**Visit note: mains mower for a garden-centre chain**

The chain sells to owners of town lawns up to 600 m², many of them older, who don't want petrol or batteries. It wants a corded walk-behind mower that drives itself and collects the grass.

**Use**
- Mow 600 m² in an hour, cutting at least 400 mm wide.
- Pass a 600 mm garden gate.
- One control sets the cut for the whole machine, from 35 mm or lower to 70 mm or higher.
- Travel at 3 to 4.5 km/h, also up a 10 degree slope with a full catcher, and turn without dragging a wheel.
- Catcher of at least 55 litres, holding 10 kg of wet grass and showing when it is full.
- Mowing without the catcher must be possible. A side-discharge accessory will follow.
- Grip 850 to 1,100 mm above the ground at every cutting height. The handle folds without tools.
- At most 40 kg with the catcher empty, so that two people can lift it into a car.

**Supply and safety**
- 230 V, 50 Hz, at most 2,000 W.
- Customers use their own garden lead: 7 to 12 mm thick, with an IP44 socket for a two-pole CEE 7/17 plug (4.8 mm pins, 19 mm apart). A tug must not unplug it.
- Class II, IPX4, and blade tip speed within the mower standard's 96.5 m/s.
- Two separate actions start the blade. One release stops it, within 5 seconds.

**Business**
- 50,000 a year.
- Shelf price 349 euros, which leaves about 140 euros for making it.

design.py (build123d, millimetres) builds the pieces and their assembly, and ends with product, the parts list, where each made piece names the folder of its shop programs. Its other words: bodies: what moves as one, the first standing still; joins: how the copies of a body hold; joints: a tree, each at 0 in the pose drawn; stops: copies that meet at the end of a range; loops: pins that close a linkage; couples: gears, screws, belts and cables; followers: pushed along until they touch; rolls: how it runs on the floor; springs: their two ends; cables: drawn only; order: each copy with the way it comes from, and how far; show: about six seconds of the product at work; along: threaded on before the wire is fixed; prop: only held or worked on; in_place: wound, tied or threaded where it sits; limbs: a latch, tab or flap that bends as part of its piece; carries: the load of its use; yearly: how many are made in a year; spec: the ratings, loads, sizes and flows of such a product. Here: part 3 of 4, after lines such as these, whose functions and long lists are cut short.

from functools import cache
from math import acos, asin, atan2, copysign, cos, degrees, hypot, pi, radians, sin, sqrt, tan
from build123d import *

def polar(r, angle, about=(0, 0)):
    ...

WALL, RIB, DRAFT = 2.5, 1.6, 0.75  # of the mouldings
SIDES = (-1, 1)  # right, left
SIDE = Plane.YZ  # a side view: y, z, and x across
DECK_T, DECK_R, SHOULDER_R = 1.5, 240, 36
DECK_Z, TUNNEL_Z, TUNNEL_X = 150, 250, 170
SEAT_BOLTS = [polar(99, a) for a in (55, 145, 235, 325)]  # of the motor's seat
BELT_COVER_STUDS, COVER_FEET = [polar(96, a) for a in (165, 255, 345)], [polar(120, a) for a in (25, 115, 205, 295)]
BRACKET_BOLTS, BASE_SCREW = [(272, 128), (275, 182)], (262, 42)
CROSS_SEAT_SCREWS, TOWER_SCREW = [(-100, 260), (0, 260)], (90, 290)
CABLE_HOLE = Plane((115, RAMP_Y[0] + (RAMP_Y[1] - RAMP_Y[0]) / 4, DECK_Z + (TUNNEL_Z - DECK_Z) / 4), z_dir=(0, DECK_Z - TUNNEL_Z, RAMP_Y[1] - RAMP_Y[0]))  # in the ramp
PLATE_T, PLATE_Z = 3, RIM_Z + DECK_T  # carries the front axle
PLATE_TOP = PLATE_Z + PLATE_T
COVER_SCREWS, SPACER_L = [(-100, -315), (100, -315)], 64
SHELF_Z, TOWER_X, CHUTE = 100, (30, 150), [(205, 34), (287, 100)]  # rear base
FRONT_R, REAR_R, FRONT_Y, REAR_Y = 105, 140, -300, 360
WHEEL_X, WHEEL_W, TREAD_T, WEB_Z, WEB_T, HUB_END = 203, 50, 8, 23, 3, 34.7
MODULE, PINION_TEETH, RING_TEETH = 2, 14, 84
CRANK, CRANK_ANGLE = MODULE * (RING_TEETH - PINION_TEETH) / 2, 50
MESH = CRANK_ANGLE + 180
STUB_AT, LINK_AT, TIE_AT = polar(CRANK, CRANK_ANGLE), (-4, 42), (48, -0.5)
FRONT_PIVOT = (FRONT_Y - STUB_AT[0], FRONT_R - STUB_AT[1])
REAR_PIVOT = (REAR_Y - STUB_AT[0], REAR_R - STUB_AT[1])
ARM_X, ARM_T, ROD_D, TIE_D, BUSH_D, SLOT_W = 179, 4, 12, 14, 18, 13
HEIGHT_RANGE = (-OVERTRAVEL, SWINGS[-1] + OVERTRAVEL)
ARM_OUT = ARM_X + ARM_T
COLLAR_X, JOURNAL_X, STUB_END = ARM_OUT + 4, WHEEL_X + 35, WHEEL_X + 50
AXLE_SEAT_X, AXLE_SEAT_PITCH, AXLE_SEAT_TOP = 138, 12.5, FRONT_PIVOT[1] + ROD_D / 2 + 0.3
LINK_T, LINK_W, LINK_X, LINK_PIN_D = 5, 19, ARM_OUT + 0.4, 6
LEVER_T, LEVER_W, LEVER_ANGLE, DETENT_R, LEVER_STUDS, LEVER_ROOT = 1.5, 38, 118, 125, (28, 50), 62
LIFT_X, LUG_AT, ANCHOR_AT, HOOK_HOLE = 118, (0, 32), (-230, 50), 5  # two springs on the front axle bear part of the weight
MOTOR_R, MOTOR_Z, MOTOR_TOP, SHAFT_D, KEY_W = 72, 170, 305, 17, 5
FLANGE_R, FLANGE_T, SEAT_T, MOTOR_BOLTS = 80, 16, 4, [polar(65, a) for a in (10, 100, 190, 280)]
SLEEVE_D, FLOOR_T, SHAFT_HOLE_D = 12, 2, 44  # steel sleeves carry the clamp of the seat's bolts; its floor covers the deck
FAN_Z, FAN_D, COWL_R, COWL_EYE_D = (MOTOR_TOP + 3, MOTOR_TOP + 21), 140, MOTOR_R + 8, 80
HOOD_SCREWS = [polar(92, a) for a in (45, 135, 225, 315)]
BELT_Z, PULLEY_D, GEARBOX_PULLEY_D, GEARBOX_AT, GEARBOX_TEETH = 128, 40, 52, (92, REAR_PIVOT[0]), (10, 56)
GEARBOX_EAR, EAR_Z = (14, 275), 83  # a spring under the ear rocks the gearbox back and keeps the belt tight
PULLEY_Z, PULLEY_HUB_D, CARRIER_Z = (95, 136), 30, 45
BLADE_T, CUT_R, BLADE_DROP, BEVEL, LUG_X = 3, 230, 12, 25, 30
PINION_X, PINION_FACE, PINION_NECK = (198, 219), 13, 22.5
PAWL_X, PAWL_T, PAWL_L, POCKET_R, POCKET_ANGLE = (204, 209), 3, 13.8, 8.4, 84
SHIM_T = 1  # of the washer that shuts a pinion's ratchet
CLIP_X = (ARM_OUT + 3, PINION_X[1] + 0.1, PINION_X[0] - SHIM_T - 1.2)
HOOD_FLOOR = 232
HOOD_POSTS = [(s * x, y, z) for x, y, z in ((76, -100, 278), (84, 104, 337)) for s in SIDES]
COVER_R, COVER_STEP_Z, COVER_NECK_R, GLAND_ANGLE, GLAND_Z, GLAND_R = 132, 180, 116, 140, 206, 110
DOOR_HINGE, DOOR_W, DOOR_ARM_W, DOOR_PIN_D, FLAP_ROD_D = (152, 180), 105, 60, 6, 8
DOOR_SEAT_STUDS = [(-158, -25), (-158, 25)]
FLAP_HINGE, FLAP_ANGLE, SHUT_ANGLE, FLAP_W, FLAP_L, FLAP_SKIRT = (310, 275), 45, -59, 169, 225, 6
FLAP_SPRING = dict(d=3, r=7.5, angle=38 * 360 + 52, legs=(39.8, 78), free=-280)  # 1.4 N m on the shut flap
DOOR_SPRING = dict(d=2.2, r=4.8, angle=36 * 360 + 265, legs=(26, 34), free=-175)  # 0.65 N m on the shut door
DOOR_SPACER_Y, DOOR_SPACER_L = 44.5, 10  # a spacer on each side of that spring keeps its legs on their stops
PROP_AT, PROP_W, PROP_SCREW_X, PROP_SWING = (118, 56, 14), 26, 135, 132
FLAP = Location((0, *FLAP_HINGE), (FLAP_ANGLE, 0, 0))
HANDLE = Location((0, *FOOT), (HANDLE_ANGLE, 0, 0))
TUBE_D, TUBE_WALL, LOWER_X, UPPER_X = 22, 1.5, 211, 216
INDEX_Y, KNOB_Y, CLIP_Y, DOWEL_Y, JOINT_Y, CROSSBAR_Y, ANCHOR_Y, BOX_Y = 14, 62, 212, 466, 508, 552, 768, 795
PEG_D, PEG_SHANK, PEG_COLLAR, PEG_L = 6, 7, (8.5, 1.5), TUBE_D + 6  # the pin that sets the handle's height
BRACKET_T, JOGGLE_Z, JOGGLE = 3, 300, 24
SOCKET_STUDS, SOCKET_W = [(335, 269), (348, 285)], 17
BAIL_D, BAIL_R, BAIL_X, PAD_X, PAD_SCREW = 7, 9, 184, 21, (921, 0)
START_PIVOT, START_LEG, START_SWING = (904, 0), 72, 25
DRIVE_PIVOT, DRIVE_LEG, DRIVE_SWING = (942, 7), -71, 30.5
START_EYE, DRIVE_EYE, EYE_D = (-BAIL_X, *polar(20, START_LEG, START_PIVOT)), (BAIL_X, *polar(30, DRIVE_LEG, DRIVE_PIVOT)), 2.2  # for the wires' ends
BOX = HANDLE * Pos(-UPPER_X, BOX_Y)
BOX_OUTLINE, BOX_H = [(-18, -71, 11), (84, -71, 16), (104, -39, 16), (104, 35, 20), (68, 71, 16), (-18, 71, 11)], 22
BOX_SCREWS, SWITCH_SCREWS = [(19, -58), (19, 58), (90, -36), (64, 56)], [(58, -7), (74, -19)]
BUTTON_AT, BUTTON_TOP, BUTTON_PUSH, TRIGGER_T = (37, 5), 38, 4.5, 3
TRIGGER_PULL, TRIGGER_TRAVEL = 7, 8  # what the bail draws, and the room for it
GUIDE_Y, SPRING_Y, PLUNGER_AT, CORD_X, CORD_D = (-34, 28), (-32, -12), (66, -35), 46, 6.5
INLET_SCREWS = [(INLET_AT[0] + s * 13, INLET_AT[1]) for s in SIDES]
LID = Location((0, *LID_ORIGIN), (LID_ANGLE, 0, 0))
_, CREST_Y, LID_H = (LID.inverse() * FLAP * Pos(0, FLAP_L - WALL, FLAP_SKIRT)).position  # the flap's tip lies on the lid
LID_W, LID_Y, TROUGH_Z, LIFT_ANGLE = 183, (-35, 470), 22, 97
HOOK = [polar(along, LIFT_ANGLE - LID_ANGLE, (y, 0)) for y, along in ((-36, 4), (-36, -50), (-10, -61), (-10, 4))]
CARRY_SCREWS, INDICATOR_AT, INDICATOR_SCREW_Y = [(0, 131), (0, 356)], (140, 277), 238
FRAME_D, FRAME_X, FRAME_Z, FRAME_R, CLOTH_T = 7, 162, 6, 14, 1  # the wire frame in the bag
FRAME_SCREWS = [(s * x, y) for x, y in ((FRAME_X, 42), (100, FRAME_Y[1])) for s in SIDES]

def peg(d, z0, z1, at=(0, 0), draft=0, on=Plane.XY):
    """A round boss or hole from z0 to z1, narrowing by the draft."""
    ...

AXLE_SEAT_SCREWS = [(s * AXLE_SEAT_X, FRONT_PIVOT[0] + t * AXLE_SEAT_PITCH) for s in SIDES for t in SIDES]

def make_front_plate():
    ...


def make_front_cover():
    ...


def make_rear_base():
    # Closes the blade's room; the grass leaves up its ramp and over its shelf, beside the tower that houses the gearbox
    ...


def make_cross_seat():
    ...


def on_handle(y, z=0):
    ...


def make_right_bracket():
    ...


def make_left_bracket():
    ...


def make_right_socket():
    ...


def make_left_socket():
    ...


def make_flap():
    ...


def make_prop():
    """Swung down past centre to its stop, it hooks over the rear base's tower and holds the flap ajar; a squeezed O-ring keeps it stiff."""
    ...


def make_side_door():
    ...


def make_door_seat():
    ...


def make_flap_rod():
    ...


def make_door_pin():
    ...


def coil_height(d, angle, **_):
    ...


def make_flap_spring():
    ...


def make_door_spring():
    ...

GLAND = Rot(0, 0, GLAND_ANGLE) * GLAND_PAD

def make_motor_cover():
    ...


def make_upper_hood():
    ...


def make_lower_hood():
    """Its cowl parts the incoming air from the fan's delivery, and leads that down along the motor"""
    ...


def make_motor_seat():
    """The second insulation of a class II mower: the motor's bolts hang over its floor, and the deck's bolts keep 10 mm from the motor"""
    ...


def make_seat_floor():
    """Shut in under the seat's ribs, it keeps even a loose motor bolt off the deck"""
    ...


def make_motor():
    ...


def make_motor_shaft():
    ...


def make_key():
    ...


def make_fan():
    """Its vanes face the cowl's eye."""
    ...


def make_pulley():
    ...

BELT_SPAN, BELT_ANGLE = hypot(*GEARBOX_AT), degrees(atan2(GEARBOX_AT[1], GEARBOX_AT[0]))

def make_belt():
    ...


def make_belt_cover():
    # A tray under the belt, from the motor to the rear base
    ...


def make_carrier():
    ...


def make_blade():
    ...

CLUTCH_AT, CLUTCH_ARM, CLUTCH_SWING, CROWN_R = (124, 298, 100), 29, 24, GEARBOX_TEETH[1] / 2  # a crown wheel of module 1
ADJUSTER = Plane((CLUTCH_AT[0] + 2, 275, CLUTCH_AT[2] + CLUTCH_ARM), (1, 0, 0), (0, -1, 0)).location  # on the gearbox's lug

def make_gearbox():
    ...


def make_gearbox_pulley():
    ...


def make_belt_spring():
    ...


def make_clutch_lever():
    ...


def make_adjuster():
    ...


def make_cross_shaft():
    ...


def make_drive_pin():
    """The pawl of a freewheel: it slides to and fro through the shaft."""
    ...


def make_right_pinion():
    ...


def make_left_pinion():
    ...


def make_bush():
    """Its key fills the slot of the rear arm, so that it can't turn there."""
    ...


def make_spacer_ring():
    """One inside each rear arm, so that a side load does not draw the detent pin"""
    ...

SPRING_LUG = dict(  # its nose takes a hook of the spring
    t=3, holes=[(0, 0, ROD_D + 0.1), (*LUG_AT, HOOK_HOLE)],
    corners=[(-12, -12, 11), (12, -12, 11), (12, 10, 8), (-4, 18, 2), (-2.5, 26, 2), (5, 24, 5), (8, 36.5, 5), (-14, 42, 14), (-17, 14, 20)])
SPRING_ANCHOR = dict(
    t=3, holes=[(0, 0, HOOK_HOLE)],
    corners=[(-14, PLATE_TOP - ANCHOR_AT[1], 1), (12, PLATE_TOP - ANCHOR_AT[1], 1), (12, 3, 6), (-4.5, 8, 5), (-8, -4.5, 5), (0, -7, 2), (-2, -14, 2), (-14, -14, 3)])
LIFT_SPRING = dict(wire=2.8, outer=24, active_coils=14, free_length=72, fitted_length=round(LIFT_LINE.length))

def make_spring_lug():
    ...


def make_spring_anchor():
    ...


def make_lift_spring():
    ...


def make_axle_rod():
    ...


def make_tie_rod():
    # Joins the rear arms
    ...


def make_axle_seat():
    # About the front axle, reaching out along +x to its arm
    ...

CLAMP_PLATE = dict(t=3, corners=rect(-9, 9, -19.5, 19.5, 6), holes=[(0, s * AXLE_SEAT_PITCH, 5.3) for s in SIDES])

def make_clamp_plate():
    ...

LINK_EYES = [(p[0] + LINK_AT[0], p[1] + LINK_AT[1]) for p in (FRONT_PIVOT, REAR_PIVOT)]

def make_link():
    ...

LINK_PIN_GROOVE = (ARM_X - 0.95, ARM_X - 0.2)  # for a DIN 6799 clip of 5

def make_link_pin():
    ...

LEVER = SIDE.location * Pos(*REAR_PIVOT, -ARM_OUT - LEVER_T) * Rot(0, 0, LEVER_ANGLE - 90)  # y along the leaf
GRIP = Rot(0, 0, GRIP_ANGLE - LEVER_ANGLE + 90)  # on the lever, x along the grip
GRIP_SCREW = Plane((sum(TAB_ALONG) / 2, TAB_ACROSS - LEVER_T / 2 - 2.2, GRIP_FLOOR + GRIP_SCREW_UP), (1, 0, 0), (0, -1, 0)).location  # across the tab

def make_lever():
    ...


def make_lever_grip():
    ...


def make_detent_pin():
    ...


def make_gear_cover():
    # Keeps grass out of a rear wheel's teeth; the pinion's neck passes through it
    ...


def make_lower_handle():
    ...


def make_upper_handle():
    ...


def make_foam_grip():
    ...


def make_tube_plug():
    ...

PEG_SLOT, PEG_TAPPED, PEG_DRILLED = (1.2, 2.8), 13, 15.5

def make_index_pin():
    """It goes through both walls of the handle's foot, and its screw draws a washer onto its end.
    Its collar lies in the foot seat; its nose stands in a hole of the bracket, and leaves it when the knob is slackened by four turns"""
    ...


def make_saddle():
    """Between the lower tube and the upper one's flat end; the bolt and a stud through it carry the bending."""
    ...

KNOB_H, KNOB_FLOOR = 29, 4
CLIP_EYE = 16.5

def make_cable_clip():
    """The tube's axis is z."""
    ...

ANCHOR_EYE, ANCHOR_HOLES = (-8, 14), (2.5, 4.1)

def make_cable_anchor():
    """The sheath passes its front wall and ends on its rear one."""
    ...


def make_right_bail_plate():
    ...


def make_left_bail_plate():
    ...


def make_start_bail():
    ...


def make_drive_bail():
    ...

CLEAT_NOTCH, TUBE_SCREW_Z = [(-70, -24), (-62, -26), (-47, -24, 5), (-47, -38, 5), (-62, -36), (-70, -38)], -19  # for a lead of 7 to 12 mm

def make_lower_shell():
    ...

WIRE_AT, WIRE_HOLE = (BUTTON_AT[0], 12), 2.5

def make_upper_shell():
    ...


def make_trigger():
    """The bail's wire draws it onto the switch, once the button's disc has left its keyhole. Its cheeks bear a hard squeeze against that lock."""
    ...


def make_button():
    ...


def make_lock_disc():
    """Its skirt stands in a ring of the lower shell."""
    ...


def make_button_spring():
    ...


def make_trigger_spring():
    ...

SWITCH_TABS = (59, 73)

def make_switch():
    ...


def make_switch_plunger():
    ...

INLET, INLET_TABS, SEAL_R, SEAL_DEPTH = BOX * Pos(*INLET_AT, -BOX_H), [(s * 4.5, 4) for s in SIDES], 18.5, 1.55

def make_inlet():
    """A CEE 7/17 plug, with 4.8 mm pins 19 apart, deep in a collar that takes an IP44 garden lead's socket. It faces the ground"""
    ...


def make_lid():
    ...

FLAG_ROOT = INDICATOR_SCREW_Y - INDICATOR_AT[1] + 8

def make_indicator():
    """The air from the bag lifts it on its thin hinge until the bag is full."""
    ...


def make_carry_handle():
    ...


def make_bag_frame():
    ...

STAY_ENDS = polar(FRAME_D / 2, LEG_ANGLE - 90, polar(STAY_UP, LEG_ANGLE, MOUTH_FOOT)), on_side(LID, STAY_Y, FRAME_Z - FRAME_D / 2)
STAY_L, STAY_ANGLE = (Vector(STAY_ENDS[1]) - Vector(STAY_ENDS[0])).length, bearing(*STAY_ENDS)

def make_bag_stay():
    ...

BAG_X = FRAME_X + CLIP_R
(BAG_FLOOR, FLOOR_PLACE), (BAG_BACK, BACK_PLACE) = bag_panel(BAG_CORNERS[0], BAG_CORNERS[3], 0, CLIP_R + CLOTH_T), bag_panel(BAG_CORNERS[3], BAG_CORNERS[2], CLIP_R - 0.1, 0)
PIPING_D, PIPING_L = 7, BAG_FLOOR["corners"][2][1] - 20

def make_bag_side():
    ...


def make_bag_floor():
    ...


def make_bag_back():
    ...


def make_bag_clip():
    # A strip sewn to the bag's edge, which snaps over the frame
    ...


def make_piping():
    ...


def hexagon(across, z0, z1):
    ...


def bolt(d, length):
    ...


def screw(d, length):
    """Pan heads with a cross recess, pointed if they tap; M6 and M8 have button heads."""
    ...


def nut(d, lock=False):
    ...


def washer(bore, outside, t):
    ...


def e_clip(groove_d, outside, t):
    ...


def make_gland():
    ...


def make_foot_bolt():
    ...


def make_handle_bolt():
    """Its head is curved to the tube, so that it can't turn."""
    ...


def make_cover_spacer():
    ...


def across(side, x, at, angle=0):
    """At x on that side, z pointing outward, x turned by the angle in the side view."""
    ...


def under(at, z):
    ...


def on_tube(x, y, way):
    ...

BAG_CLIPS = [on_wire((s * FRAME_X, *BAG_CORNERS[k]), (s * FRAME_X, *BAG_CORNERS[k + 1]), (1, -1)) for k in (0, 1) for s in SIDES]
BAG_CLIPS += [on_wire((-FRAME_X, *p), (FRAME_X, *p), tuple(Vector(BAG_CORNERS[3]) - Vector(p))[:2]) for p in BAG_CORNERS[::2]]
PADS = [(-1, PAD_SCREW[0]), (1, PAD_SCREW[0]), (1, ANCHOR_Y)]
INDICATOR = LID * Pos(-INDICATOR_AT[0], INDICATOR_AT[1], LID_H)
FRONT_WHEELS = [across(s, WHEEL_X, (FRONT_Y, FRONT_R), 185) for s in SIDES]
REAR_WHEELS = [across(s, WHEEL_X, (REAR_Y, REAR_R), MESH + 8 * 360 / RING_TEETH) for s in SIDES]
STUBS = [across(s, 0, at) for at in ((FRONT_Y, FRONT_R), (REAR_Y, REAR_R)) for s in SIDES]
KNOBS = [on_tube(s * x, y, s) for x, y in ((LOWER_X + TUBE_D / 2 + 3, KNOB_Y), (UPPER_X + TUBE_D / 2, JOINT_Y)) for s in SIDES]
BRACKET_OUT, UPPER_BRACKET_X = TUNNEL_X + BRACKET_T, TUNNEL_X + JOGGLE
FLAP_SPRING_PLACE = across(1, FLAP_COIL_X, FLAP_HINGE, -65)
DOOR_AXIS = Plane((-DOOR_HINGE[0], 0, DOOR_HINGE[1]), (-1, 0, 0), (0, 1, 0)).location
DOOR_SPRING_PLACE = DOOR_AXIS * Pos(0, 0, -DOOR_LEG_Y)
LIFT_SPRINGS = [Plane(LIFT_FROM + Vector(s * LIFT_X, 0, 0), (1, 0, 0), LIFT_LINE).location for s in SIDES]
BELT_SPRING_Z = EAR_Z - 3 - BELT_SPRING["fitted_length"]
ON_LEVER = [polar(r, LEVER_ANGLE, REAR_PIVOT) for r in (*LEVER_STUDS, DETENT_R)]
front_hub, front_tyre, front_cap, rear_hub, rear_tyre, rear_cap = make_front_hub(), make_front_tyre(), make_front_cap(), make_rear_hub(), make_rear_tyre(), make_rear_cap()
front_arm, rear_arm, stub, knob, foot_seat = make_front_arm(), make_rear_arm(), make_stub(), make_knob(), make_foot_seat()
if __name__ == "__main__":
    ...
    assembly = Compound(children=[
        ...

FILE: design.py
        Pos(0, 0, PLATE_Z) * make_front_plate(),  # Front plate
        Location() * make_front_cover(),  # Front cover
        *[Pos(*p, PLATE_TOP) * make_cover_spacer() for p in COVER_SCREWS],  # Cover spacer
        *[under(p, PLATE_Z) * screw(4.8, 80) for p in COVER_SCREWS],  # Cover screw
        Location() * make_rear_base(),  # Rear base
        *[across(s, TUNNEL_X, BASE_SCREW) * screw(5, 12) for s in SIDES],  # Base screw
        *[across(-s, -(TUNNEL_X - DECK_T - WALL - 0.2), BASE_SCREW) * nut(5, True) for s in SIDES],  # Base nut

        Pos(*TOWER_SCREW, TUNNEL_Z) * screw(4.8, 16),  # Tower screw
        Location() * make_cross_seat(),  # Cross seat
        *[under(p, TUNNEL_Z - DECK_T) * screw(4.8, 16) for p in CROSS_SEAT_SCREWS],  # Cross seat screw
        SIDE.offset(-BRACKET_OUT).location * make_right_bracket(),  # Right bracket
        SIDE.offset(TUNNEL_X).location * make_left_bracket(),  # Left bracket
        *[across(s, BRACKET_OUT, p) * screw(8, 16) for s in SIDES for p in BRACKET_BOLTS],  # Bracket bolt
        *[across(-s, DECK_T - TUNNEL_X, p) * nut(8, True) for s in SIDES for p in BRACKET_BOLTS],  # Bracket nut
        Location() * make_right_socket(),  # Right socket
        Location() * make_left_socket(),  # Left socket
        *[across(s, TUNNEL_X, p) * peg(5, 0, 28) for s in SIDES for p in SOCKET_STUDS],  # Socket stud
        *[across(s, BRACKET_OUT + SOCKET_W, p) * nut(5, True) for s in SIDES for p in SOCKET_STUDS],  # Socket nut
        FLAP * make_flap(),  # Rear flap
        FLAP * Pos(*PROP_AT) * make_prop(),  # Flap prop
        FLAP * Pos(*PROP_AT) * Rot(0, 90, 0) * Pos(0, 0, PROP_W / 2 + 0.55) * Solid.make_torus(2.25, 0.75),  # Prop ring
        FLAP * across(1, PROP_SCREW_X, PROP_AT[1:]) * (peg(5.5, 0, 3) - hexagon(2.5, 1, 3) + peg(3, 0, -40)),  # Prop screw
        FLAP * across(-1, 3 + PROP_W / 2 - PROP_AT[0], PROP_AT[1:]) * nut(3, True),  # Prop nut
        across(-1, -BRACKET_OUT, FLAP_HINGE) * make_flap_rod(),  # Flap rod
        across(-1, BRACKET_OUT, FLAP_HINGE) * nut(8, True),  # Flap nut
        FLAP_SPRING_PLACE * make_flap_spring(),  # Flap spring
        Location() * make_door_seat(),  # Door seat
        *[Pos(*p, DECK_Z - DECK_T) * peg(5, 0, 12) for p in DOOR_SEAT_STUDS],  # Door seat stud
        *[Pos(*p, DECK_Z + 3) * nut(5, True) for p in DOOR_SEAT_STUDS],  # Door seat nut
        Location() * make_side_door(),  # Side door
        DOOR_AXIS * Pos(0, 0, -DOOR_ARM_W - 2.8) * make_door_pin(),  # Door pin
        DOOR_AXIS * Pos(0, 0, DOOR_ARM_W + 2.8) * nut(6, True),  # Door nut
        DOOR_SPRING_PLACE * make_door_spring(),  # Door spring
        *[DOOR_AXIS * Pos(0, 0, y) * washer(6.4, 12, DOOR_SPACER_L) for y in (-DOOR_SPACER_Y - DOOR_SPACER_L, DOOR_SPACER_Y)],  # Door spacer
        Location() * make_motor(),  # Motor
        Location() * make_motor_shaft(),  # Motor shaft
        Location() * make_motor_seat(),  # Motor seat
        Location() * make_seat_floor(),  # Seat floor
        *[Pos(*p, z) * washer(8.5, SLEEVE_D, SEAT_T) for bolts, z in ((MOTOR_BOLTS, MOTOR_Z - SEAT_T), (SEAT_BOLTS, DECK_Z)) for p in bolts],  # Seat sleeve
        *[under(p, MOTOR_Z - SEAT_T) * washer(8.4, 21, 4) for p in MOTOR_BOLTS],  # Motor washer
        *[under(p, MOTOR_Z - SEAT_T - 4) * bolt(8, 20) for p in MOTOR_BOLTS],  # Motor bolt
        *[under(p, DECK_Z - DECK_T) * bolt(8, 20) for p in SEAT_BOLTS],  # Seat bolt
        *[Pos(*p, DECK_Z + SEAT_T) * washer(8.4, 16, 1.6) for p in SEAT_BOLTS],  # Seat washer
        *[Pos(*p, DECK_Z + SEAT_T + 1.6) * nut(8, True) for p in SEAT_BOLTS],  # Seat nut
        Location() * make_fan(),  # Fan
        Pos(0, 0, FAN_Z[1]) * e_clip(9, 18.5, 1.1),  # Fan clip
        Rot(0, 0, GLAND_ANGLE) * make_motor_cover(),  # Motor cover
        GLAND * make_gland(),  # Cord gland
        GLAND * under((0, 0), -WALL) * nut(12),  # Gland nut
        Location() * make_lower_hood(),  # Lower hood
        *[under(p, HOOD_FLOOR - WALL) * screw(4.8, 16) for p in HOOD_SCREWS],  # Lower hood screw
        *[under(p, DECK_Z - DECK_T) * screw(4.8, 16) for p in COVER_FEET],  # Motor cover screw
        Location() * make_upper_hood(),  # Upper hood
        *[under(p, p[2] - 3) * screw(3.9, 16) for p in HOOD_POSTS],  # Upper hood screw
        Location() * make_key(),  # Key
        Location() * make_pulley(),  # Pulley
        Rot(0, 0, BELT_ANGLE) * make_belt(),  # Belt
        Location() * make_belt_cover(),  # Belt cover

        *[under(p, DECK_Z) * peg(5, 0, 12) for p in BELT_COVER_STUDS],  # Belt cover stud

        *[under(p, DECK_Z - DECK_T - 3) * nut(5, True) for p in BELT_COVER_STUDS],  # Belt cover nut
        Location() * make_carrier(),  # Blade carrier
        Pos(0, 0, CARRIER_Z - BLADE_T) * make_blade(),  # Blade
        under((0, 0), CARRIER_Z - BLADE_T) * washer(10.5, 20, 2),  # Blade washer
        under((0, 0), CARRIER_Z - BLADE_T - 2) * bolt(10, 30),  # Blade bolt
        Location() * make_gearbox(),  # Gearbox
        Pos(*GEARBOX_AT) * make_gearbox_pulley(),  # Gearbox pulley
        Pos(*CLUTCH_AT) * Rot(-CLUTCH_SWING / 2, 0, 0) * make_clutch_lever(),  # Clutch lever
        across(1, 0, REAR_PIVOT, MESH) * make_cross_shaft(),  # Cross shaft
        Pos(*GEARBOX_EAR, SHELF_Z + 1.2) * screw(5, 60),  # Tension screw
        Pos(*GEARBOX_EAR, SHELF_Z) * washer(5.3, 15, 1.2),  # Tension washer
        under(GEARBOX_EAR, SHELF_Z - WALL) * nut(5),  # Tension nut
        Pos(*GEARBOX_EAR, BELT_SPRING_Z) * make_belt_spring(),  # Belt spring
        under(GEARBOX_EAR, BELT_SPRING_Z) * washer(5.3, 10, 1),  # Spring washer
        under(GEARBOX_EAR, BELT_SPRING_Z - 1) * nut(5, True),  # Tension lock nut
        ADJUSTER * make_adjuster(),  # Cable adjuster
        ADJUSTER * nut(6),  # Adjuster nut
        *[across(s, 0, REAR_PIVOT, CRANK_ANGLE) * Plane.XZ.offset(-PAWL_T / 2).location * make_drive_pin() for s in SIDES],  # Drive pin
        across(-1, 0, REAR_PIVOT, CRANK_ANGLE) * make_right_pinion(),  # Right pinion
        across(1, 0, REAR_PIVOT, CRANK_ANGLE) * make_left_pinion(),  # Left pinion
        *[across(s, PINION_X[0] - SHIM_T, REAR_PIVOT) * washer(ROD_D, 24, SHIM_T) for s in SIDES],  # Pinion washer
        *[across(s, x, REAR_PIVOT) * e_clip(9, 18.5, 1.1) for x in CLIP_X for s in SIDES],  # Shaft clip
        *[across(s, 0, REAR_PIVOT) * make_bush() for s in SIDES],  # Bush
        *[across(s, 0, REAR_PIVOT) * make_spacer_ring() for s in SIDES],  # Spacer ring
        *[across(1, x, FRONT_PIVOT) * front_arm for x in (-ARM_OUT, ARM_X)],  # Front arm
        *[across(1, x, REAR_PIVOT) * rear_arm for x in (-ARM_OUT, ARM_X)],  # Rear arm
        across(1, 0, FRONT_PIVOT) * make_axle_rod(),  # Axle rod
        *[across(1, s * LIFT_X - SPRING_LUG["t"] / 2, FRONT_PIVOT) * make_spring_lug() for s in SIDES],  # Spring lug
        *[across(1, s * LIFT_X - SPRING_ANCHOR["t"] / 2, ANCHOR_AT) * make_spring_anchor() for s in SIDES],  # Spring anchor
        *[place * make_lift_spring() for place in LIFT_SPRINGS],  # Lift spring
        across(1, 0, REAR_PIVOT) * Pos(*TIE_AT) * make_tie_rod(),  # Tie rod
        *[place * stub for place in STUBS],  # Stub axle
        *[Pos(s * AXLE_SEAT_X, *FRONT_PIVOT) * Rot(0, 0, 90 - 90 * s) * make_axle_seat() for s in SIDES],  # Axle seat
        *[Pos(s * AXLE_SEAT_X, FRONT_PIVOT[0], AXLE_SEAT_TOP) * make_clamp_plate() for s in SIDES],  # Clamp plate
        *[under(p, PLATE_Z) * screw(5, 45) for p in AXLE_SEAT_SCREWS],  # Axle seat screw
        *[Pos(*p, AXLE_SEAT_TOP + CLAMP_PLATE["t"]) * nut(5, True) for p in AXLE_SEAT_SCREWS],  # Axle seat nut
        SIDE.offset(LINK_X).location * make_link(),  # Height link
        *[across(1, 0, p) * make_link_pin() for p in LINK_EYES],  # Link pin
        *[across(1, LINK_PIN_GROOVE[0], p) * e_clip(5, 11, 0.7) for p in LINK_EYES],  # Link clip
        LEVER * make_lever(),  # Height lever
        LEVER * GRIP * make_lever_grip(),  # Lever grip
        LEVER * GRIP * GRIP_SCREW * screw(4, 12),  # Grip screw
        LEVER * GRIP * GRIP_SCREW * under((0, 0), -LEVER_T - 4.47) * nut(4, True),  # Grip nut
        *[across(-1, ARM_X, p) * peg(5, 0, 15) for p in ON_LEVER[:2]],  # Lever stud
        across(-1, 0, ON_LEVER[2]) * make_detent_pin(),  # Detent pin
        *[across(-1, ARM_OUT + LEVER_T, p) * nut(5, True) for p in ON_LEVER],  # Lever nut
        *[across(s, WHEEL_X, (REAR_Y, REAR_R), MESH) * make_gear_cover() for s in SIDES],  # Gear cover
        *[place * front_hub for place in FRONT_WHEELS],  # Front wheel
        *[place * front_tyre for place in FRONT_WHEELS],  # Front tyre
        *[place * front_cap for place in FRONT_WHEELS],  # Front cap
        *[place * rear_hub for place in REAR_WHEELS],  # Rear wheel
        *[place * rear_tyre for place in REAR_WHEELS],  # Rear tyre
        *[place * rear_cap for place in REAR_WHEELS],  # Rear cap
        *[place * Pos(0, 0, JOURNAL_X) * washer(8.4, 21, 4) for place in STUBS],  # Wheel washer
        *[place * Pos(0, 0, JOURNAL_X + 4) * nut(8, True) for place in STUBS],  # Wheel nut
        HANDLE * make_lower_handle(),  # Lower handle
        *[HANDLE * Pos(s * LOWER_X, 0) * Rot(-90, 0, 0) * make_tube_plug() for s in SIDES],  # Tube plug
        *[on_tube(s * LOWER_X, 0, way) * foot_seat for s in SIDES for way in (-s, s)],  # Foot seat
        *[on_tube(s * (LOWER_X + PEG_L / 2), INDEX_Y, s) * washer(5.3, 10, 1) for s in SIDES],  # Index washer
        *[on_tube(s * (LOWER_X + PEG_L / 2 + 1), INDEX_Y, s) * screw(5, 12) for s in SIDES],  # Index screw
        *[on_tube(s * (UPPER_BRACKET_X + BRACKET_T), INDEX_Y, -s) * make_index_pin() for s in SIDES],  # Index pin
        *[across(-s, -UPPER_BRACKET_X, on_handle(KNOB_Y)) * make_foot_bolt() for s in SIDES],  # Foot bolt
        *[on_tube(s * (LOWER_X - TUBE_D / 2), JOINT_Y, -s) * make_handle_bolt() for s in SIDES],  # Handle bolt
        *[place * knob for place in KNOBS],  # Knob
        *[place * Pos(0, 0, KNOB_FLOOR) * nut(8) for place in KNOBS],  # Knob nut
        *[on_tube(s * LOWER_X, JOINT_Y, s) * make_saddle() for s in SIDES],  # Saddle
        HANDLE * make_upper_handle(),  # Upper handle
        *[on_tube(s * (UPPER_X + TUBE_D / 2), DOWEL_Y, -s) * peg(6, 0, 12) for s in SIDES],  # Handle stud
        HANDLE * make_foam_grip(),  # Foam grip
        *[HANDLE * Pos(s * LOWER_X, CLIP_Y) * Rot(90, 0, 0) * make_cable_clip() for s in SIDES],  # Cable clip
        on_tube(UPPER_X, ANCHOR_Y, -1) * make_cable_anchor(),  # Cable anchor
        on_tube(-UPPER_X, PAD_SCREW[0], 1) * make_right_bail_plate(),  # Right bail plate
        on_tube(UPPER_X, PAD_SCREW[0], -1) * make_left_bail_plate(),  # Left bail plate
        *[on_tube(s * (UPPER_X + TUBE_D / 2), y, s) * screw(4, 40) for s, y in PADS],  # Pad screw
        *[on_tube(s * (UPPER_X - PAD_X), y, -s) * nut(4, True) for s, y in PADS],  # Pad nut
        HANDLE * make_start_bail(),  # Start bail
        HANDLE * make_drive_bail(),  # Drive bail
        BOX * make_lower_shell(),  # Lower shell
        BOX * make_upper_shell(),  # Upper shell
        *[BOX * under(p, -3) * screw(3.9, 16) for p in BOX_SCREWS],  # Shell screw
        BOX * under((0, 0), TUBE_SCREW_Z) * screw(3.9, 38),  # Tube screw
        BOX * make_trigger(),  # Trigger
        BOX * Pos(BUTTON_AT[0], SPRING_Y[0]) * Rot(-90, 0, 0) * make_trigger_spring(),  # Trigger spring
        BOX * Pos(*BUTTON_AT) * make_button(),  # Button
        BOX * Pos(*BUTTON_AT, BOX_H) * make_button_spring(),  # Button spring
        BOX * Pos(*BUTTON_AT) * make_lock_disc(),  # Lock disc
        BOX * under(BUTTON_AT, -TRIGGER_T / 2) * screw(2.9, 13),  # Disc screw
        BOX * make_switch(),  # Switch
        BOX * Pos(*PLUNGER_AT) * Rot(-90, 0, 0) * make_switch_plunger(),  # Switch plunger
        *[BOX * Pos(*p, 10) * screw(2.9, 25) for p in SWITCH_SCREWS],  # Switch screw
        INLET * make_inlet(),  # Mains inlet
        INLET * Pos(0, 0, -SEAL_DEPTH / 2) * Solid.make_torus(SEAL_R, 1),  # Inlet seal
        *[BOX * Pos(*p, WALL - BOX_H) * screw(3.9, 13) for p in INLET_SCREWS],  # Inlet screw
        LID * make_lid(),  # Catcher lid
        LID * make_carry_handle(),  # Carry handle
        *[LID * under(p, TROUGH_Z - WALL) * screw(4.8, 16) for p in CARRY_SCREWS],  # Carry handle screw
        INDICATOR * make_indicator(),  # Fill indicator
        LID * Pos(-INDICATOR_AT[0], INDICATOR_SCREW_Y, LID_H + 3) * screw(2.9, 9.5),  # Indicator screw
        Location() * make_bag_frame(),  # Bag frame
        *[Plane((s * FRAME_X, *STAY_ENDS[0]), (0, *polar(1, STAY_ANGLE + 90)), (0, *polar(1, STAY_ANGLE))).location * make_bag_stay() for s in SIDES],  # Bag stay
        *[LID * under(p, FRAME_Z - FRAME_D / 2) * screw(2.9, 19) for p in FRAME_SCREWS],  # Frame screw
        *[SIDE.offset(x).location * make_bag_side() for x in (-BAG_X - CLOTH_T, BAG_X)],  # Bag side
        FLOOR_PLACE * make_bag_floor(),  # Bag floor
        BACK_PLACE * make_bag_back(),  # Bag back
        *[FLOOR_PLACE * Pos(s * (BAG_X + CLOTH_T + PIPING_D / 2), 20, CLOTH_T / 2) * Rot(-90, 0, 0) * make_piping() for s in SIDES],  # Piping
        *[place * make_bag_clip() for place in BAG_CLIPS],  # Bag clip
    ])


# ---- Product

LIGHT, MID, DARK = "#d0d2d4", "#babcbe", "#8f9195"
MADE = {
    ("steel DC01", LIGHT + " paint"): ["Deck"],
    ("mild steel S235", LIGHT + " paint"): ["Front plate", "Spring anchor"],
    ("mild steel S235", DARK + " paint"): ["Right bracket", "Left bracket"],
    ("mild steel S235", MID + " paint"): ["Lower handle", "Upper handle", "Start bail", "Drive bail"],
    ("mild steel S235", "zinc steel"): ["Front arm", "Rear arm", "Axle rod", "Clamp plate", "Flap rod", "Door pin", "Bag frame", "Bag stay", "Spring lug"],
    ("structural steel S355", "zinc steel"): ["Height link", "Tie rod"],
    ("cold-heading steel C10C", "zinc steel"): ["Stub axle", "Link pin", "Detent pin", "Index pin"],
    ("spring steel", "zinc steel"): ["Height lever", "Flap spring", "Door spring", "Button spring", "Trigger spring", "Belt spring", "Lift spring"],
    ("steel C45", "dark grey paint"): ["Blade"],
    ("steel C45", "blackened steel"): ["Drive pin"],
    ("free-cutting steel 11SMnPb30", "zinc steel"): ["Pulley"],
    ("sintered steel", "blackened steel"): ["Right pinion", "Left pinion", "Blade carrier"],
    ("sintered bronze", "bronze"): ["Bush"],
    ("PP", DARK + " plastic"): ["Front cover", "Rear base", "Cross seat", "Rear flap", "Flap prop", "Door seat", "Belt cover", "Catcher lid"],
    ("PP", MID + " plastic"): ["Side door", "Lever grip", "Front wheel", "Rear wheel", "Gear cover", "Carry handle"],
    ("PP", "#abadb0 plastic"): ["Front cap", "Rear cap"],
    ("PP V0", LIGHT + " plastic"): ["Motor cover"],
    ("PP V0", MID + " plastic"): ["Lower hood"],
    ("ABS V0", LIGHT + " plastic"): ["Upper hood", "Lower shell", "Upper shell"],
    ("ABS V0", MID + " plastic"): ["Button"],
    ("TPE", MID + " plastic"): ["Front tyre", "Rear tyre"],
    ("TPE", DARK + " plastic"): ["Fill indicator"],
    ("PA6", MID + " plastic"): ["Fan", "Spacer ring", "Axle seat", "Cable clip", "Cable anchor"],
    ("PA6-GF30", MID + " plastic"): ["Right bail plate", "Left bail plate"],
    ("PA6-GF30", DARK + " plastic"): ["Right socket", "Left socket", "Foot seat"],
    ("PA6-GF30 V0", "black plastic"): ["Motor seat", "Seat floor"],
    ("PA6-GF30", "#abadb0 plastic"): ["Knob", "Saddle"],
    ("acetal (POM)", "white plastic"): ["Trigger", "Lock disc"],
    ("fabric", LIGHT + " fabric"): ["Bag side", "Bag floor", "Bag back"],
    ("PVC", DARK + " plastic"): ["Piping", "Bag clip", "Cover spacer"],
}

STANDARD = {
    "TAPPING 4.8x80": ["Cover screw"], "TAPPING 4.8x16": ["Tower screw", "Cross seat screw", "Carry handle screw", "Lower hood screw", "Motor cover screw"],
    "TAPPING 3.9x13": ["Inlet screw"], "TAPPING 3.9x16": ["Shell screw", "Upper hood screw"], "TAPPING 3.9x38": ["Tube screw"],
    "TAPPING 2.9x9.5": ["Indicator screw"], "TAPPING 2.9x13": ["Disc screw"], "TAPPING 2.9x19": ["Frame screw"], "TAPPING 2.9x25": ["Switch screw"],
    "ISO4762 M3x40": ["Prop screw"], "ISO7045 M4x12": ["Grip screw"], "ISO7045 M4x40": ["Pad screw"], "ISO7045 M5x12": ["Base screw"],
    "ISO7045 M5x45": ["Axle seat screw"], "ISO7045 M5x60": ["Tension screw"], "ISO7380 M8x16": ["Bracket bolt"], "ISO4017 M8x20": ["Seat bolt"], "ISO4017 M10x30": ["Blade bolt"],
    "STUD M5x12": ["Door seat stud", "Belt cover stud"], "STUD M5x15": ["Lever stud"], "STUD M5x28": ["Socket stud"], "STUD M6x12": ["Handle stud"],
    "ISO4032 M5": ["Tension nut"], "ISO4032 M6": ["Adjuster nut"], "ISO4032 M8": ["Knob nut"], "ISO4035 M12x1.5": ["Gland nut"],
    "ISO10511 M3": ["Prop nut"], "ISO10511 M4": ["Grip nut", "Pad nut"], "ISO7040 M6": ["Door nut"], "ISO7040 M8": ["Bracket nut", "Wheel nut", "Flap nut", "Seat nut"],
    "ISO7040 M5": ["Base nut", "Socket nut", "Door seat nut", "Belt cover nut", "Tension lock nut", "Axle seat nut", "Lever nut"],
    "ISO7089 M10": ["Blade washer"], "ISO7089 M8": ["Seat washer"], "ISO7089 M5": ["Spring washer", "Index washer"], "DIN6799 9": ["Fan clip", "Shaft clip"], "DIN6799 5": ["Link clip"],
    "ORING 35x2": ["Inlet seal"], "ORING 3x1.5": ["Prop ring"], "GLAND M12": ["Cord gland"],
}


def tapped(d, pitch, start, end, male=False):
    return {"male": male, "d": d, "pitch": pitch, "from": start, "to": end}


MOTOR = dict(bought="induction motor 230 V 1800 W 3000 rpm for class II, with its shaft insulated from rotor and frame, capacitor, brake and thermal cut-out", material="steel", finish="aluminium")
GEARBOX = dict(bought="mower drive gearbox 5.6:1 with sprung cone clutch, shut after 12 degrees of its lever, which has an overtravel spring", material="steel", finish="aluminium")
SWITCH = dict(bought="two-pole push switch 250 V 16 A, spring return, on after 3 mm", material="PBT-GF30 V0", finish="black plastic")
UNITS = {
    "Motor": dict(MOTOR, grams=9000, threads=[tapped(8, 1.25, (*p, MOTOR_Z), (*p, MOTOR_Z + FLANGE_T - 1)) for p in MOTOR_BOLTS]),
    "Motor shaft": dict(MOTOR, grams=650, threads=[tapped(10, 1.5, (0, 0, 54), (0, 0, 74))]),
    "Gearbox": dict(GEARBOX, grams=620, threads=[tapped(6, 1, tuple(ADJUSTER.position), tuple((ADJUSTER * Pos(0, 0, -6)).position))]),
    "Gearbox pulley": dict(GEARBOX, grams=120), "Clutch lever": dict(GEARBOX, grams=15), "Cross shaft": dict(GEARBOX, grams=400),
    "Switch": dict(SWITCH, grams=20), "Switch plunger": dict(SWITCH, grams=1),
    "Mains inlet": dict(bought="shrouded two-pole mains inlet plug CEE 7/17 250 V 16 A IP44, class II", material="PA6-GF30 V0", finish="black plastic", grams=45),
    "Foot bolt": dict(bought="cup head square neck bolt ISO 8678 M8 x 50", material="steel", finish="zinc steel", grams=26, threads=[tapped(8, 1.25, (0, 0, -25), (0, 0, -50), True)]),
    "Handle bolt": dict(bought="saddle head bolt M8 x 50 for 22 tube", material="steel", finish="zinc steel", grams=26, threads=[tapped(8, 1.25, (0, 0, -25), (0, 0, -50), True)]),
    "Tension washer": dict(bought="wide washer ISO 7093 5.3", material="steel", finish="zinc steel", grams=1.5),
    "Grommet": dict(bought="cable grommet 4 x 10 x 1.5", material="rubber", finish="black rubber", grams=0.5),
    "Cable adjuster": dict(bought="Bowden cable adjuster M6 x 20", material="steel", finish="zinc steel", grams=6, threads=[tapped(6, 1, (0, 0, 14), (0, 0, -6), True)]),
    **{name: dict(bought="thick washer DIN 7349 8.4", material="steel", finish="zinc steel", grams=9) for name in ("Wheel washer", "Motor washer")},
    "Motor bolt": dict(bought="hexagon bolt ISO 4017 M8 x 20 with thread-locking coat DIN 267-27", material="steel", finish="zinc steel", grams=13, threads=[tapped(8, 1.25, (0, 0, 0), (0, 0, -20), True)]),
    "Index screw": dict(bought="pan head screw ISO 7045 M5 x 12 with thread-locking coat DIN 267-27", material="steel", finish="zinc steel", grams=3, threads=[tapped(5, 0.8, (0, 0, 0), (0, 0, -12), True)]),
    "Seat sleeve": dict(bought="knurled compression limiter 8.5 x 12 x 4", material="steel", finish="zinc steel", grams=1.8),
    "Pinion washer": dict(bought="stainless shim washer 12 x 24 x 1", material="stainless steel 304", finish="steel", grams=2.7),  # shuts the freewheel and keeps its grease in
    "Door spacer": dict(bought="nylon spacer 6.4 x 12 x 10", material="PA6", finish="black plastic", grams=1),
    "Belt": dict(bought="cogged V-belt ZX 10 x 800", material="rubber", finish="black rubber", grams=45),
    "Key": dict(bought="parallel key DIN 6885 5 x 5 x 45", material="steel", finish="steel", grams=9),
    "Foam grip": dict(bought="foam grip sleeve 21 x 27 x 490", material="foam", finish=MID + " plastic", grams=15),
    "Tube plug": dict(bought="ribbed plug for 22 tube", material="TPE", finish=DARK + " plastic", grams=3),
}
PIECES = {name: dict(folder=name.lower().replace(" ", "_"), material=material, finish=finish) for (material, finish), names in MADE.items() for name in names}
PIECES |= {name: dict(bought=size) for size, names in STANDARD.items() for name in names} | UNITS
PIECES["Cable clip"]["flexible"] = True
PIECES["Index pin"]["threads"] = [tapped(5, 0.8, (0, 0, -PEG_L), (0, 0, PEG_TAPPED - PEG_L))]
PIECES["Detent pin"]["threads"] = [tapped(5, 0.8, (0, 0, ARM_OUT + 1), (0, 0, ARM_OUT + 9), True)]


def each(name, *numbers):
    return [f"{name}-{k}" for k in numbers]


def ones(*names):
    return [f"{name}-1" for name in names]


def point(place, *at):
    return list((place * Pos(*at)).position)


def way(place, *along):
    return list(Vector(point(place, *along)) - place.position)


def hinge(name, on, at, axis=(1, 0, 0), **more):
    return dict(name=name, type="hinge", on=on, moves=name, at=at, axis=axis, **more)


def slide(name, at, axis, travel, **more):
    return dict(name=name, type="slide", on="frame", moves=name, at=at, axis=axis, range=[0, travel], **more)


def put(copies, source, travel, **more):
    return {"put": copies, "from": source, "travel": travel, **more}


def both(travel, *names, inward=1):
    """Steps that fit the right and then the left copy of each piece along x."""
    return [put(each(name, k), (s * inward, 0, 0), travel) for name in names for k, s in enumerate(SIDES, 1)]


def spring_tips(place, d, r, angle, legs, free):
    return point(place, r, -legs[0], 0), point(place * Rot(0, 0, angle), r, legs[1], coil_height(d, angle))


def cord(d, colour, *points):
    """Each point is a body, a place and the way on."""
    return dict(d=d, finish=colour + " rubber", through=[list(p) for p in points])


def on(place, x, y, z, along=(0, 0, -1), body="frame"):
    return body, point(place, x, y, z), way(place, *along)


def by_handle(x, y, z, along=(0, -1, 0), body="frame"):
    return on(HANDLE, x, y, z, along, body)


def in_box(x, y, z, along=(0, -1, 0)):
    return on(BOX, x, y, z, along)


def to_cord(z):
    return in_box(84, 8, z, (0.5, -1, 0)), in_box(81.5, -36, z), in_box(70, -56, z, (-1, 0, 0)), in_box(CORD_X, -61, 0)


UP, DOWN, RIGHT, LEFT, AHEAD, BEHIND, LIFT = (0, 0, 1), (0, 0, -1), (-1, 0, 0), (1, 0, 0), (0, -1, 0), (0, 1, 0), (0, *polar(1, LIFT_ANGLE))
OVER, BELOW, FORE, AFT = way(HANDLE, 0, 0, 1), way(HANDLE, 0, 0, -1), way(HANDLE, 0, -1, 0), way(HANDLE, 0, 1, 0)  # also square to the catcher's lid
WHEELS = {"right front wheel": ("Front", 1), "left front wheel": ("Front", 2), "right rear wheel": ("Rear", 1), "left rear wheel": ("Rear", 2)}
PINIONS = ones("Right pinion", "Left pinion")
AXLES = [("Front", "Axle rod-1", 0), ("Rear", "Tie rod-1", 2)]
FLAP_OPEN, DOOR_OPEN, UNLATCH = 53, 115.5, 3.5
WIRE_LUG = (WIRE_AT[0] - UPPER_X, BOX_Y + 42, WIRE_AT[1])
CLIPPING = [put([f"Bag clip-{k}"], way(place, 0, 1, 0), 20) for k, place in enumerate(BAG_CLIPS, 1)]
POLES = list(zip(("brown", "blue"), INLET_TABS, SWITCH_TABS, (12, 6)))  # live and neutral: colour, tabs, and the height of the core to the motor
SHEATH = [*[by_handle(UPPER_X - ANCHOR_EYE[1], ANCHOR_Y + y, ANCHOR_EYE[0]) for y in (11, -28)], by_handle(UPPER_X - 15, 680, -8), by_handle(LOWER_X - 2, 620, 15), by_handle(LOWER_X, 480, 22),
          by_handle(LOWER_X, CLIP_Y, CLIP_EYE), by_handle(LOWER_X - 8, 140, 26), by_handle(UPPER_BRACKET_X - 8, 90, 18), ("frame", (176, 280, 345), (-0.2, -0.6, -0.7)), ("frame", (128, 165, 225), (-0.3, -0.3, -1)),
          on(CABLE_HOLE.location, 0, 0, 0), on(ADJUSTER, -4, 3, 70, (0.1, -0.3, -1)), on(ADJUSTER, 0, 0, 26), on(ADJUSTER, 0, 0, 16)]

product = {
    "name": "Corded self-propelled lawn mower, 460 mm",
    "yearly": 50000,
    "pieces": PIECES,
    "bodies": {
        "frame": ["Deck-1"],
        "blade": ones("Motor shaft", "Fan", "Fan clip", "Key", "Pulley", "Blade carrier", "Blade", "Blade washer", "Blade bolt"),
        "gearbox input": ["Gearbox pulley-1"], "clutch": ["Clutch lever-1"],
        "cross shaft": ["Cross shaft-1", *each("Drive pin", 1, 2), *PINIONS, *each("Pinion washer", 1, 2), *each("Shaft clip", *range(1, 7))],
        "height": [*ones("Tie rod", "Height lever", "Lever grip", "Grip screw", "Grip nut", "Detent pin"), *each("Lever nut", 1, 2, 3), *[c for n in ("Rear arm", "Bush", "Spacer ring", "Lever stud", "Gear cover") for c in each(n, 1, 2)],
                   *[c for n in ("Stub axle", "Wheel washer", "Wheel nut") for c in each(n, 3, 4)], "Link pin-2", "Link clip-2"],
        "front axle": ["Axle rod-1", *[c for n in ("Front arm", "Spring lug", "Stub axle", "Wheel washer", "Wheel nut") for c in each(n, 1, 2)], "Link pin-1", "Link clip-1"],
        "link": ["Height link-1"],
        **{name: [f"{end} {part}-{k}" for part in ("wheel", "tyre", "cap")] for name, (end, k) in WHEELS.items()},
        "flap": ones("Rear flap", "Prop screw", "Prop nut", "Prop ring"), "prop": ["Flap prop-1"], "door": ["Side door-1"],
        "start bail": ["Start bail-1"], "drive bail": ["Drive bail-1"], "trigger": ["Trigger-1"], "plunger": ["Switch plunger-1"],
        "button": ones("Button", "Lock disc", "Disc screw"),
        "catcher": [*ones("Catcher lid", "Carry handle", "Fill indicator", "Indicator screw", "Bag frame", "Bag floor", "Bag back"), *each("Frame screw", 1, 2, 3, 4),
                    *[c for n in ("Carry handle screw", "Bag stay", "Bag side", "Piping") for c in each(n, 1, 2)], *each("Bag clip", *range(1, 7))],
    },
    "joins": [
        ["Front plate-1", "Deck-1", "weld"],  # MIG, along the rim
        *[[f"{end} arm-{k}", other, "weld"] for end, rod, n in AXLES for k in (1, 2) for other in (rod, f"Stub axle-{n + k}")],  # MIG, in a jig
        *[[f"{name}-{k}", other, "weld"] for name, other in (("Spring lug", "Axle rod-1"), ("Spring anchor", "Front plate-1"), ("Bag stay", "Bag frame-1")) for k in (1, 2)],  # MIG
        *[[f"Knob nut-{k}", f"Knob-{k}", "press"] for k in (1, 2, 3, 4)],
        *[[sleeve, "Motor seat-1", "press"] for sleeve in each("Seat sleeve", *range(1, 9))],
        *[[f"{end} {part}-{k}", f"{end} wheel-{k}", how] for end, k in WHEELS.values() for part, how in (("tyre", "overmould"), ("cap", "snap"))],
        *[[f"{name}-{k}", other, how] for name, other, how in (("Tube plug", "Lower handle-1", "press"), ("Cable clip", "Lower handle-1", "clamp")) for k in (1, 2)],
        *[[stud, other, "press"] for other, studs in (  # self-clinching
            ("Deck-1", [*each("Door seat stud", 1, 2), *each("Belt cover stud", 1, 2, 3)]), ("Right bracket-1", each("Socket stud", 1, 2)),
            ("Left bracket-1", each("Socket stud", 3, 4)), ("Rear arm-1", each("Lever stud", 1, 2)), ("Upper handle-1", each("Handle stud", 1, 2))) for stud in studs],
        ["Foam grip-1", "Upper handle-1", "press"], ["Grommet-1", "Deck-1", "snap"],
        *[[f"Bag side-{k}", other, "sew"] for k in (1, 2) for other in ("Bag floor-1", "Bag back-1", f"Piping-{k}", *each("Bag clip", k, k + 2))],
        ["Bag floor-1", "Bag back-1", "sew"], ["Bag floor-1", "Bag clip-5", "sew"], ["Bag back-1", "Bag clip-6", "sew"],
        *[[clip, "Bag frame-1", "snap"] for clip in each("Bag clip", *range(1, 7))],
    ],
    "joints": [
        hinge("blade", "frame", (0, 0, DECK_Z), DOWN),
        hinge("gearbox input", "frame", (*GEARBOX_AT, BELT_Z), DOWN),
        hinge("clutch", "frame", CLUTCH_AT, range=[0, CLUTCH_SWING]),
        hinge("height", "frame", (0, *REAR_PIVOT), RIGHT, range=HEIGHT_RANGE, after={"unlatch": UNLATCH}, holds_by=["Detent pin-1", "Right bracket-1"]),
        hinge("front axle", "frame", (0, *FRONT_PIVOT), RIGHT),
        hinge("link", "height", (LINK_X, *LINK_EYES[1])),
        hinge("cross shaft", "height", (0, *REAR_PIVOT)),
        *[hinge(name, "front axle" if end == "Front" else "height", list(place.position)) for (name, (end, _)), place in zip(WHEELS.items(), FRONT_WHEELS + REAR_WHEELS)],
        hinge("flap", "frame", (0, *FLAP_HINGE), range=[SHUT_ANGLE - FLAP_ANGLE, FLAP_OPEN]),
        hinge("prop", "flap", point(FLAP, *PROP_AT), RIGHT, range=[0, PROP_SWING], holds_by=["Prop ring-1", "Flap prop-1"]),
        hinge("door", "frame", list(DOOR_AXIS.position), BEHIND, range=[0, DOOR_OPEN]),
        slide("button", point(BOX, *BUTTON_AT, 0), BELOW, BUTTON_PUSH),
        hinge("start bail", "frame", point(HANDLE, 0, *START_PIVOT), RIGHT, range=[0, START_SWING], after={"button": BUTTON_PUSH}, holds_by="hand"),
        # The drawn trigger keeps the button down, until the bail is let go
        slide("trigger", point(BOX, *BUTTON_AT, 0), AFT, TRIGGER_TRAVEL),
        slide("plunger", point(BOX, *PLUNGER_AT, 0), AFT, TRIGGER_TRAVEL),
        hinge("drive bail", "frame", point(HANDLE, 0, *DRIVE_PIVOT), range=[0, DRIVE_SWING], holds_by="hand"),
        slide("catcher", point(LID, 0, *HOOK[0]), LIFT, 600, loose=True, after={"flap": FLAP_OPEN}),
    ],
    "limbs": [dict(name="unlatch", of="Height lever-1", box=[[-130, LEVER_ROOT, -60], [30, 200, 5]], at=point(LEVER, 0, LEVER_ROOT, LEVER_T / 2), axis=way(LEVER, -1, 0, 0),
                   range=[0, UNLATCH], **{"with": [*ones("Lever grip", "Grip screw", "Grip nut", "Detent pin"), "Lever nut-3"]}),
              dict(name="fill flag", of="Fill indicator-1", box=[[-20, FLAG_ROOT, -1], [20, 36, 5]], at=point(INDICATOR, 0, FLAG_ROOT, 0.7), axis=LEFT, range=[0, 20])],
    "stops": [dict(joint=joint, at=at, between=ones(*pair)) for joint, at, *pair in (
        ("flap", SHUT_ANGLE - FLAP_ANGLE, "Rear flap", "Rear base"), ("flap", FLAP_OPEN, "Rear flap", "Cross seat"), ("door", 0, "Side door", "Deck"), ("door", DOOR_OPEN, "Side door", "Lower hood"),
        ("prop", PROP_SWING, "Flap prop", "Rear flap"),
        ("button", 0, "Lock disc", "Upper shell"), ("button", BUTTON_PUSH, "Button", "Upper shell"),
        ("start bail", 0, "Start bail", "Right bail plate"), ("start bail", START_SWING, "Start bail", "Foam grip"),
        ("drive bail", 0, "Drive bail", "Left bail plate"), ("drive bail", DRIVE_SWING, "Drive bail", "Foam grip"))]
    + [dict(joint="height", at=at, between=["Tie rod-1", "Right bracket-1"]) for at in HEIGHT_RANGE],
    "loops": [dict(between=["link", "front axle"], at=(LINK_X, *LINK_EYES[0]), axis=LEFT)],
    "couples": [
        dict(follows="gearbox input", drive="blade", between=["Gearbox pulley-1", "Pulley-1"], belt="Belt-1"),
        # The gearbox passes the drive on only while the drive bail holds its clutch in
        dict(follows="cross shaft", drive="gearbox input", ratio=GEARBOX_TEETH[0] / GEARBOX_TEETH[1], between=["Cross shaft-1", "Gearbox pulley-1"]),
        *[dict(follows=name, drive="cross shaft", ratio=PINION_TEETH / RING_TEETH, between=[f"Rear wheel-{k}", PINIONS[k - 1]]) for name, (end, k) in WHEELS.items() if end == "Rear"],
        dict(follows="trigger", drive="start bail", ratio=TRIGGER_PULL / START_SWING, cable=True),
        dict(follows="clutch", drive="drive bail", ratio=CLUTCH_SWING / DRIVE_SWING, cable=True),
    ],
    "followers": [dict(joint="plunger", between=["Switch plunger-1", "Trigger-1"], toward=-1)],
    "rolls": dict(along=(0, -1, 0), wheels=[[name, f"{end} tyre-{k}"] for name, (end, k) in WHEELS.items()], driven_by="right rear wheel"),
    "springs": [
        *[{"copy": copy, "from": ["frame", tips[0]], "to": [body, tips[1]]}
          for copy, body, tips in (("Flap spring-1", "flap", spring_tips(FLAP_SPRING_PLACE, **FLAP_SPRING)), ("Door spring-1", "door", spring_tips(DOOR_SPRING_PLACE, **DOOR_SPRING)))],
        *[{"copy": f"Lift spring-{k}", "from": ["front axle", point(place, 0, 0, 0)], "to": ["frame", point(place, 0, 0, LIFT_SPRING["fitted_length"])]} for k, place in enumerate(LIFT_SPRINGS, 1)],
        {"copy": "Button spring-1", "from": ["frame", point(BOX, *BUTTON_AT, BOX_H)], "to": ["button", point(BOX, *BUTTON_AT, BUTTON_TOP - WALL)]},
        {"copy": "Trigger spring-1", "from": ["trigger", point(BOX, BUTTON_AT[0], SPRING_Y[0], 0)], "to": ["frame", point(BOX, BUTTON_AT[0], SPRING_Y[1], 0)]},
    ],
    "cables": [
        *[cord(2.4, colour, on(INLET, *tab, 11, UP), in_box(x, 17, 0, (0, -1, -0.3)), in_box(x, 5, -1.6)) for colour, tab, x, _ in POLES],
        *[cord(2.4, colour, in_box(x, 5, 6.4, (0, 1, 0)), in_box(x + 7, 17, z, (1, 0, 0)), *to_cord(z)) for colour, _, x, z in POLES],
        cord(CORD_D, MID, in_box(CORD_X, -60, 0), in_box(CORD_X, -74, 0), by_handle(-168, 600, 20), by_handle(-164, 375, 14), by_handle(-LOWER_X, 300, CLIP_EYE + 2), by_handle(-LOWER_X, CLIP_Y - 10, CLIP_EYE),
             ("frame", (-178, 400, 440), (0.2, -0.9, -0.4)), ("frame", (-172, 300, 385), (0, -0.8, -0.55)), ("frame", (-154, 220, 298), (0.1, -0.8, -0.5)), ("frame", (-144, 135, 252), (0.1, -0.6, -0.8)),
             on(GLAND, 0, 0, 22), on(GLAND, 0, 0, -27)),  # two cores of 1 mm2, into the motor's terminal box
        cord(1.2, MID, by_handle(*WIRE_LUG, (0, 1, 0), "trigger"), by_handle(*START_EYE, (0, 1, 0), "start bail")),
        cord(4, MID, *SHEATH),
        cord(1.5, MID, by_handle(*DRIVE_EYE, body="drive bail"), by_handle(BAIL_X + 5, 885, -20), *SHEATH, on(Pos(*CLUTCH_AT), 2, *polar(CLUTCH_ARM, 90 - CLUTCH_SWING / 2), BEHIND, "clutch")),
    ],
    "order": [
        {"group": "front plate", "steps": [{"put": ["Front plate-1"]}, put(each("Spring anchor", 1, 2), UP, 20)]},
        {"put": ["Deck-1"]}, put(["@front plate"], AHEAD, 120), put(each("Door seat stud", 1, 2), DOWN, 20), put(each("Belt cover stud", 1, 2, 3), UP, 20), put(["Grommet-1"], list(CABLE_HOLE.z_dir), 15),
        *[{"group": f"{side} bracket", "steps": [{"put": [f"{side} bracket-1"]}, put(each("Socket stud", k, k + 1), (-s, 0, 0), 35), put([f"{side} socket-1"], (s, 0, 0), 40), put(each("Socket nut", k, k + 1), (s, 0, 0), 15)]}
          for side, s, k in (("Right", -1, 1), ("Left", 1, 3))],
        put(["@Right bracket"], RIGHT, 60), put(["@Left bracket"], LEFT, 60),
        put(each("Bracket bolt", 1, 2), RIGHT, 25), put(each("Bracket bolt", 3, 4), LEFT, 25), put(each("Bracket nut", 1, 2), LEFT, 20), put(each("Bracket nut", 3, 4), RIGHT, 20),
        put(["Door seat-1"], UP, 60), put(each("Door seat nut", 1, 2), UP, 45),
        put(["Side door-1"], RIGHT, 130), put(["Door spring-1", *each("Door spacer", 1, 2)], (1, 0, 0.1), 55), put(["Door pin-1"], AHEAD, 140), put(["Door nut-1"], BEHIND, 15),
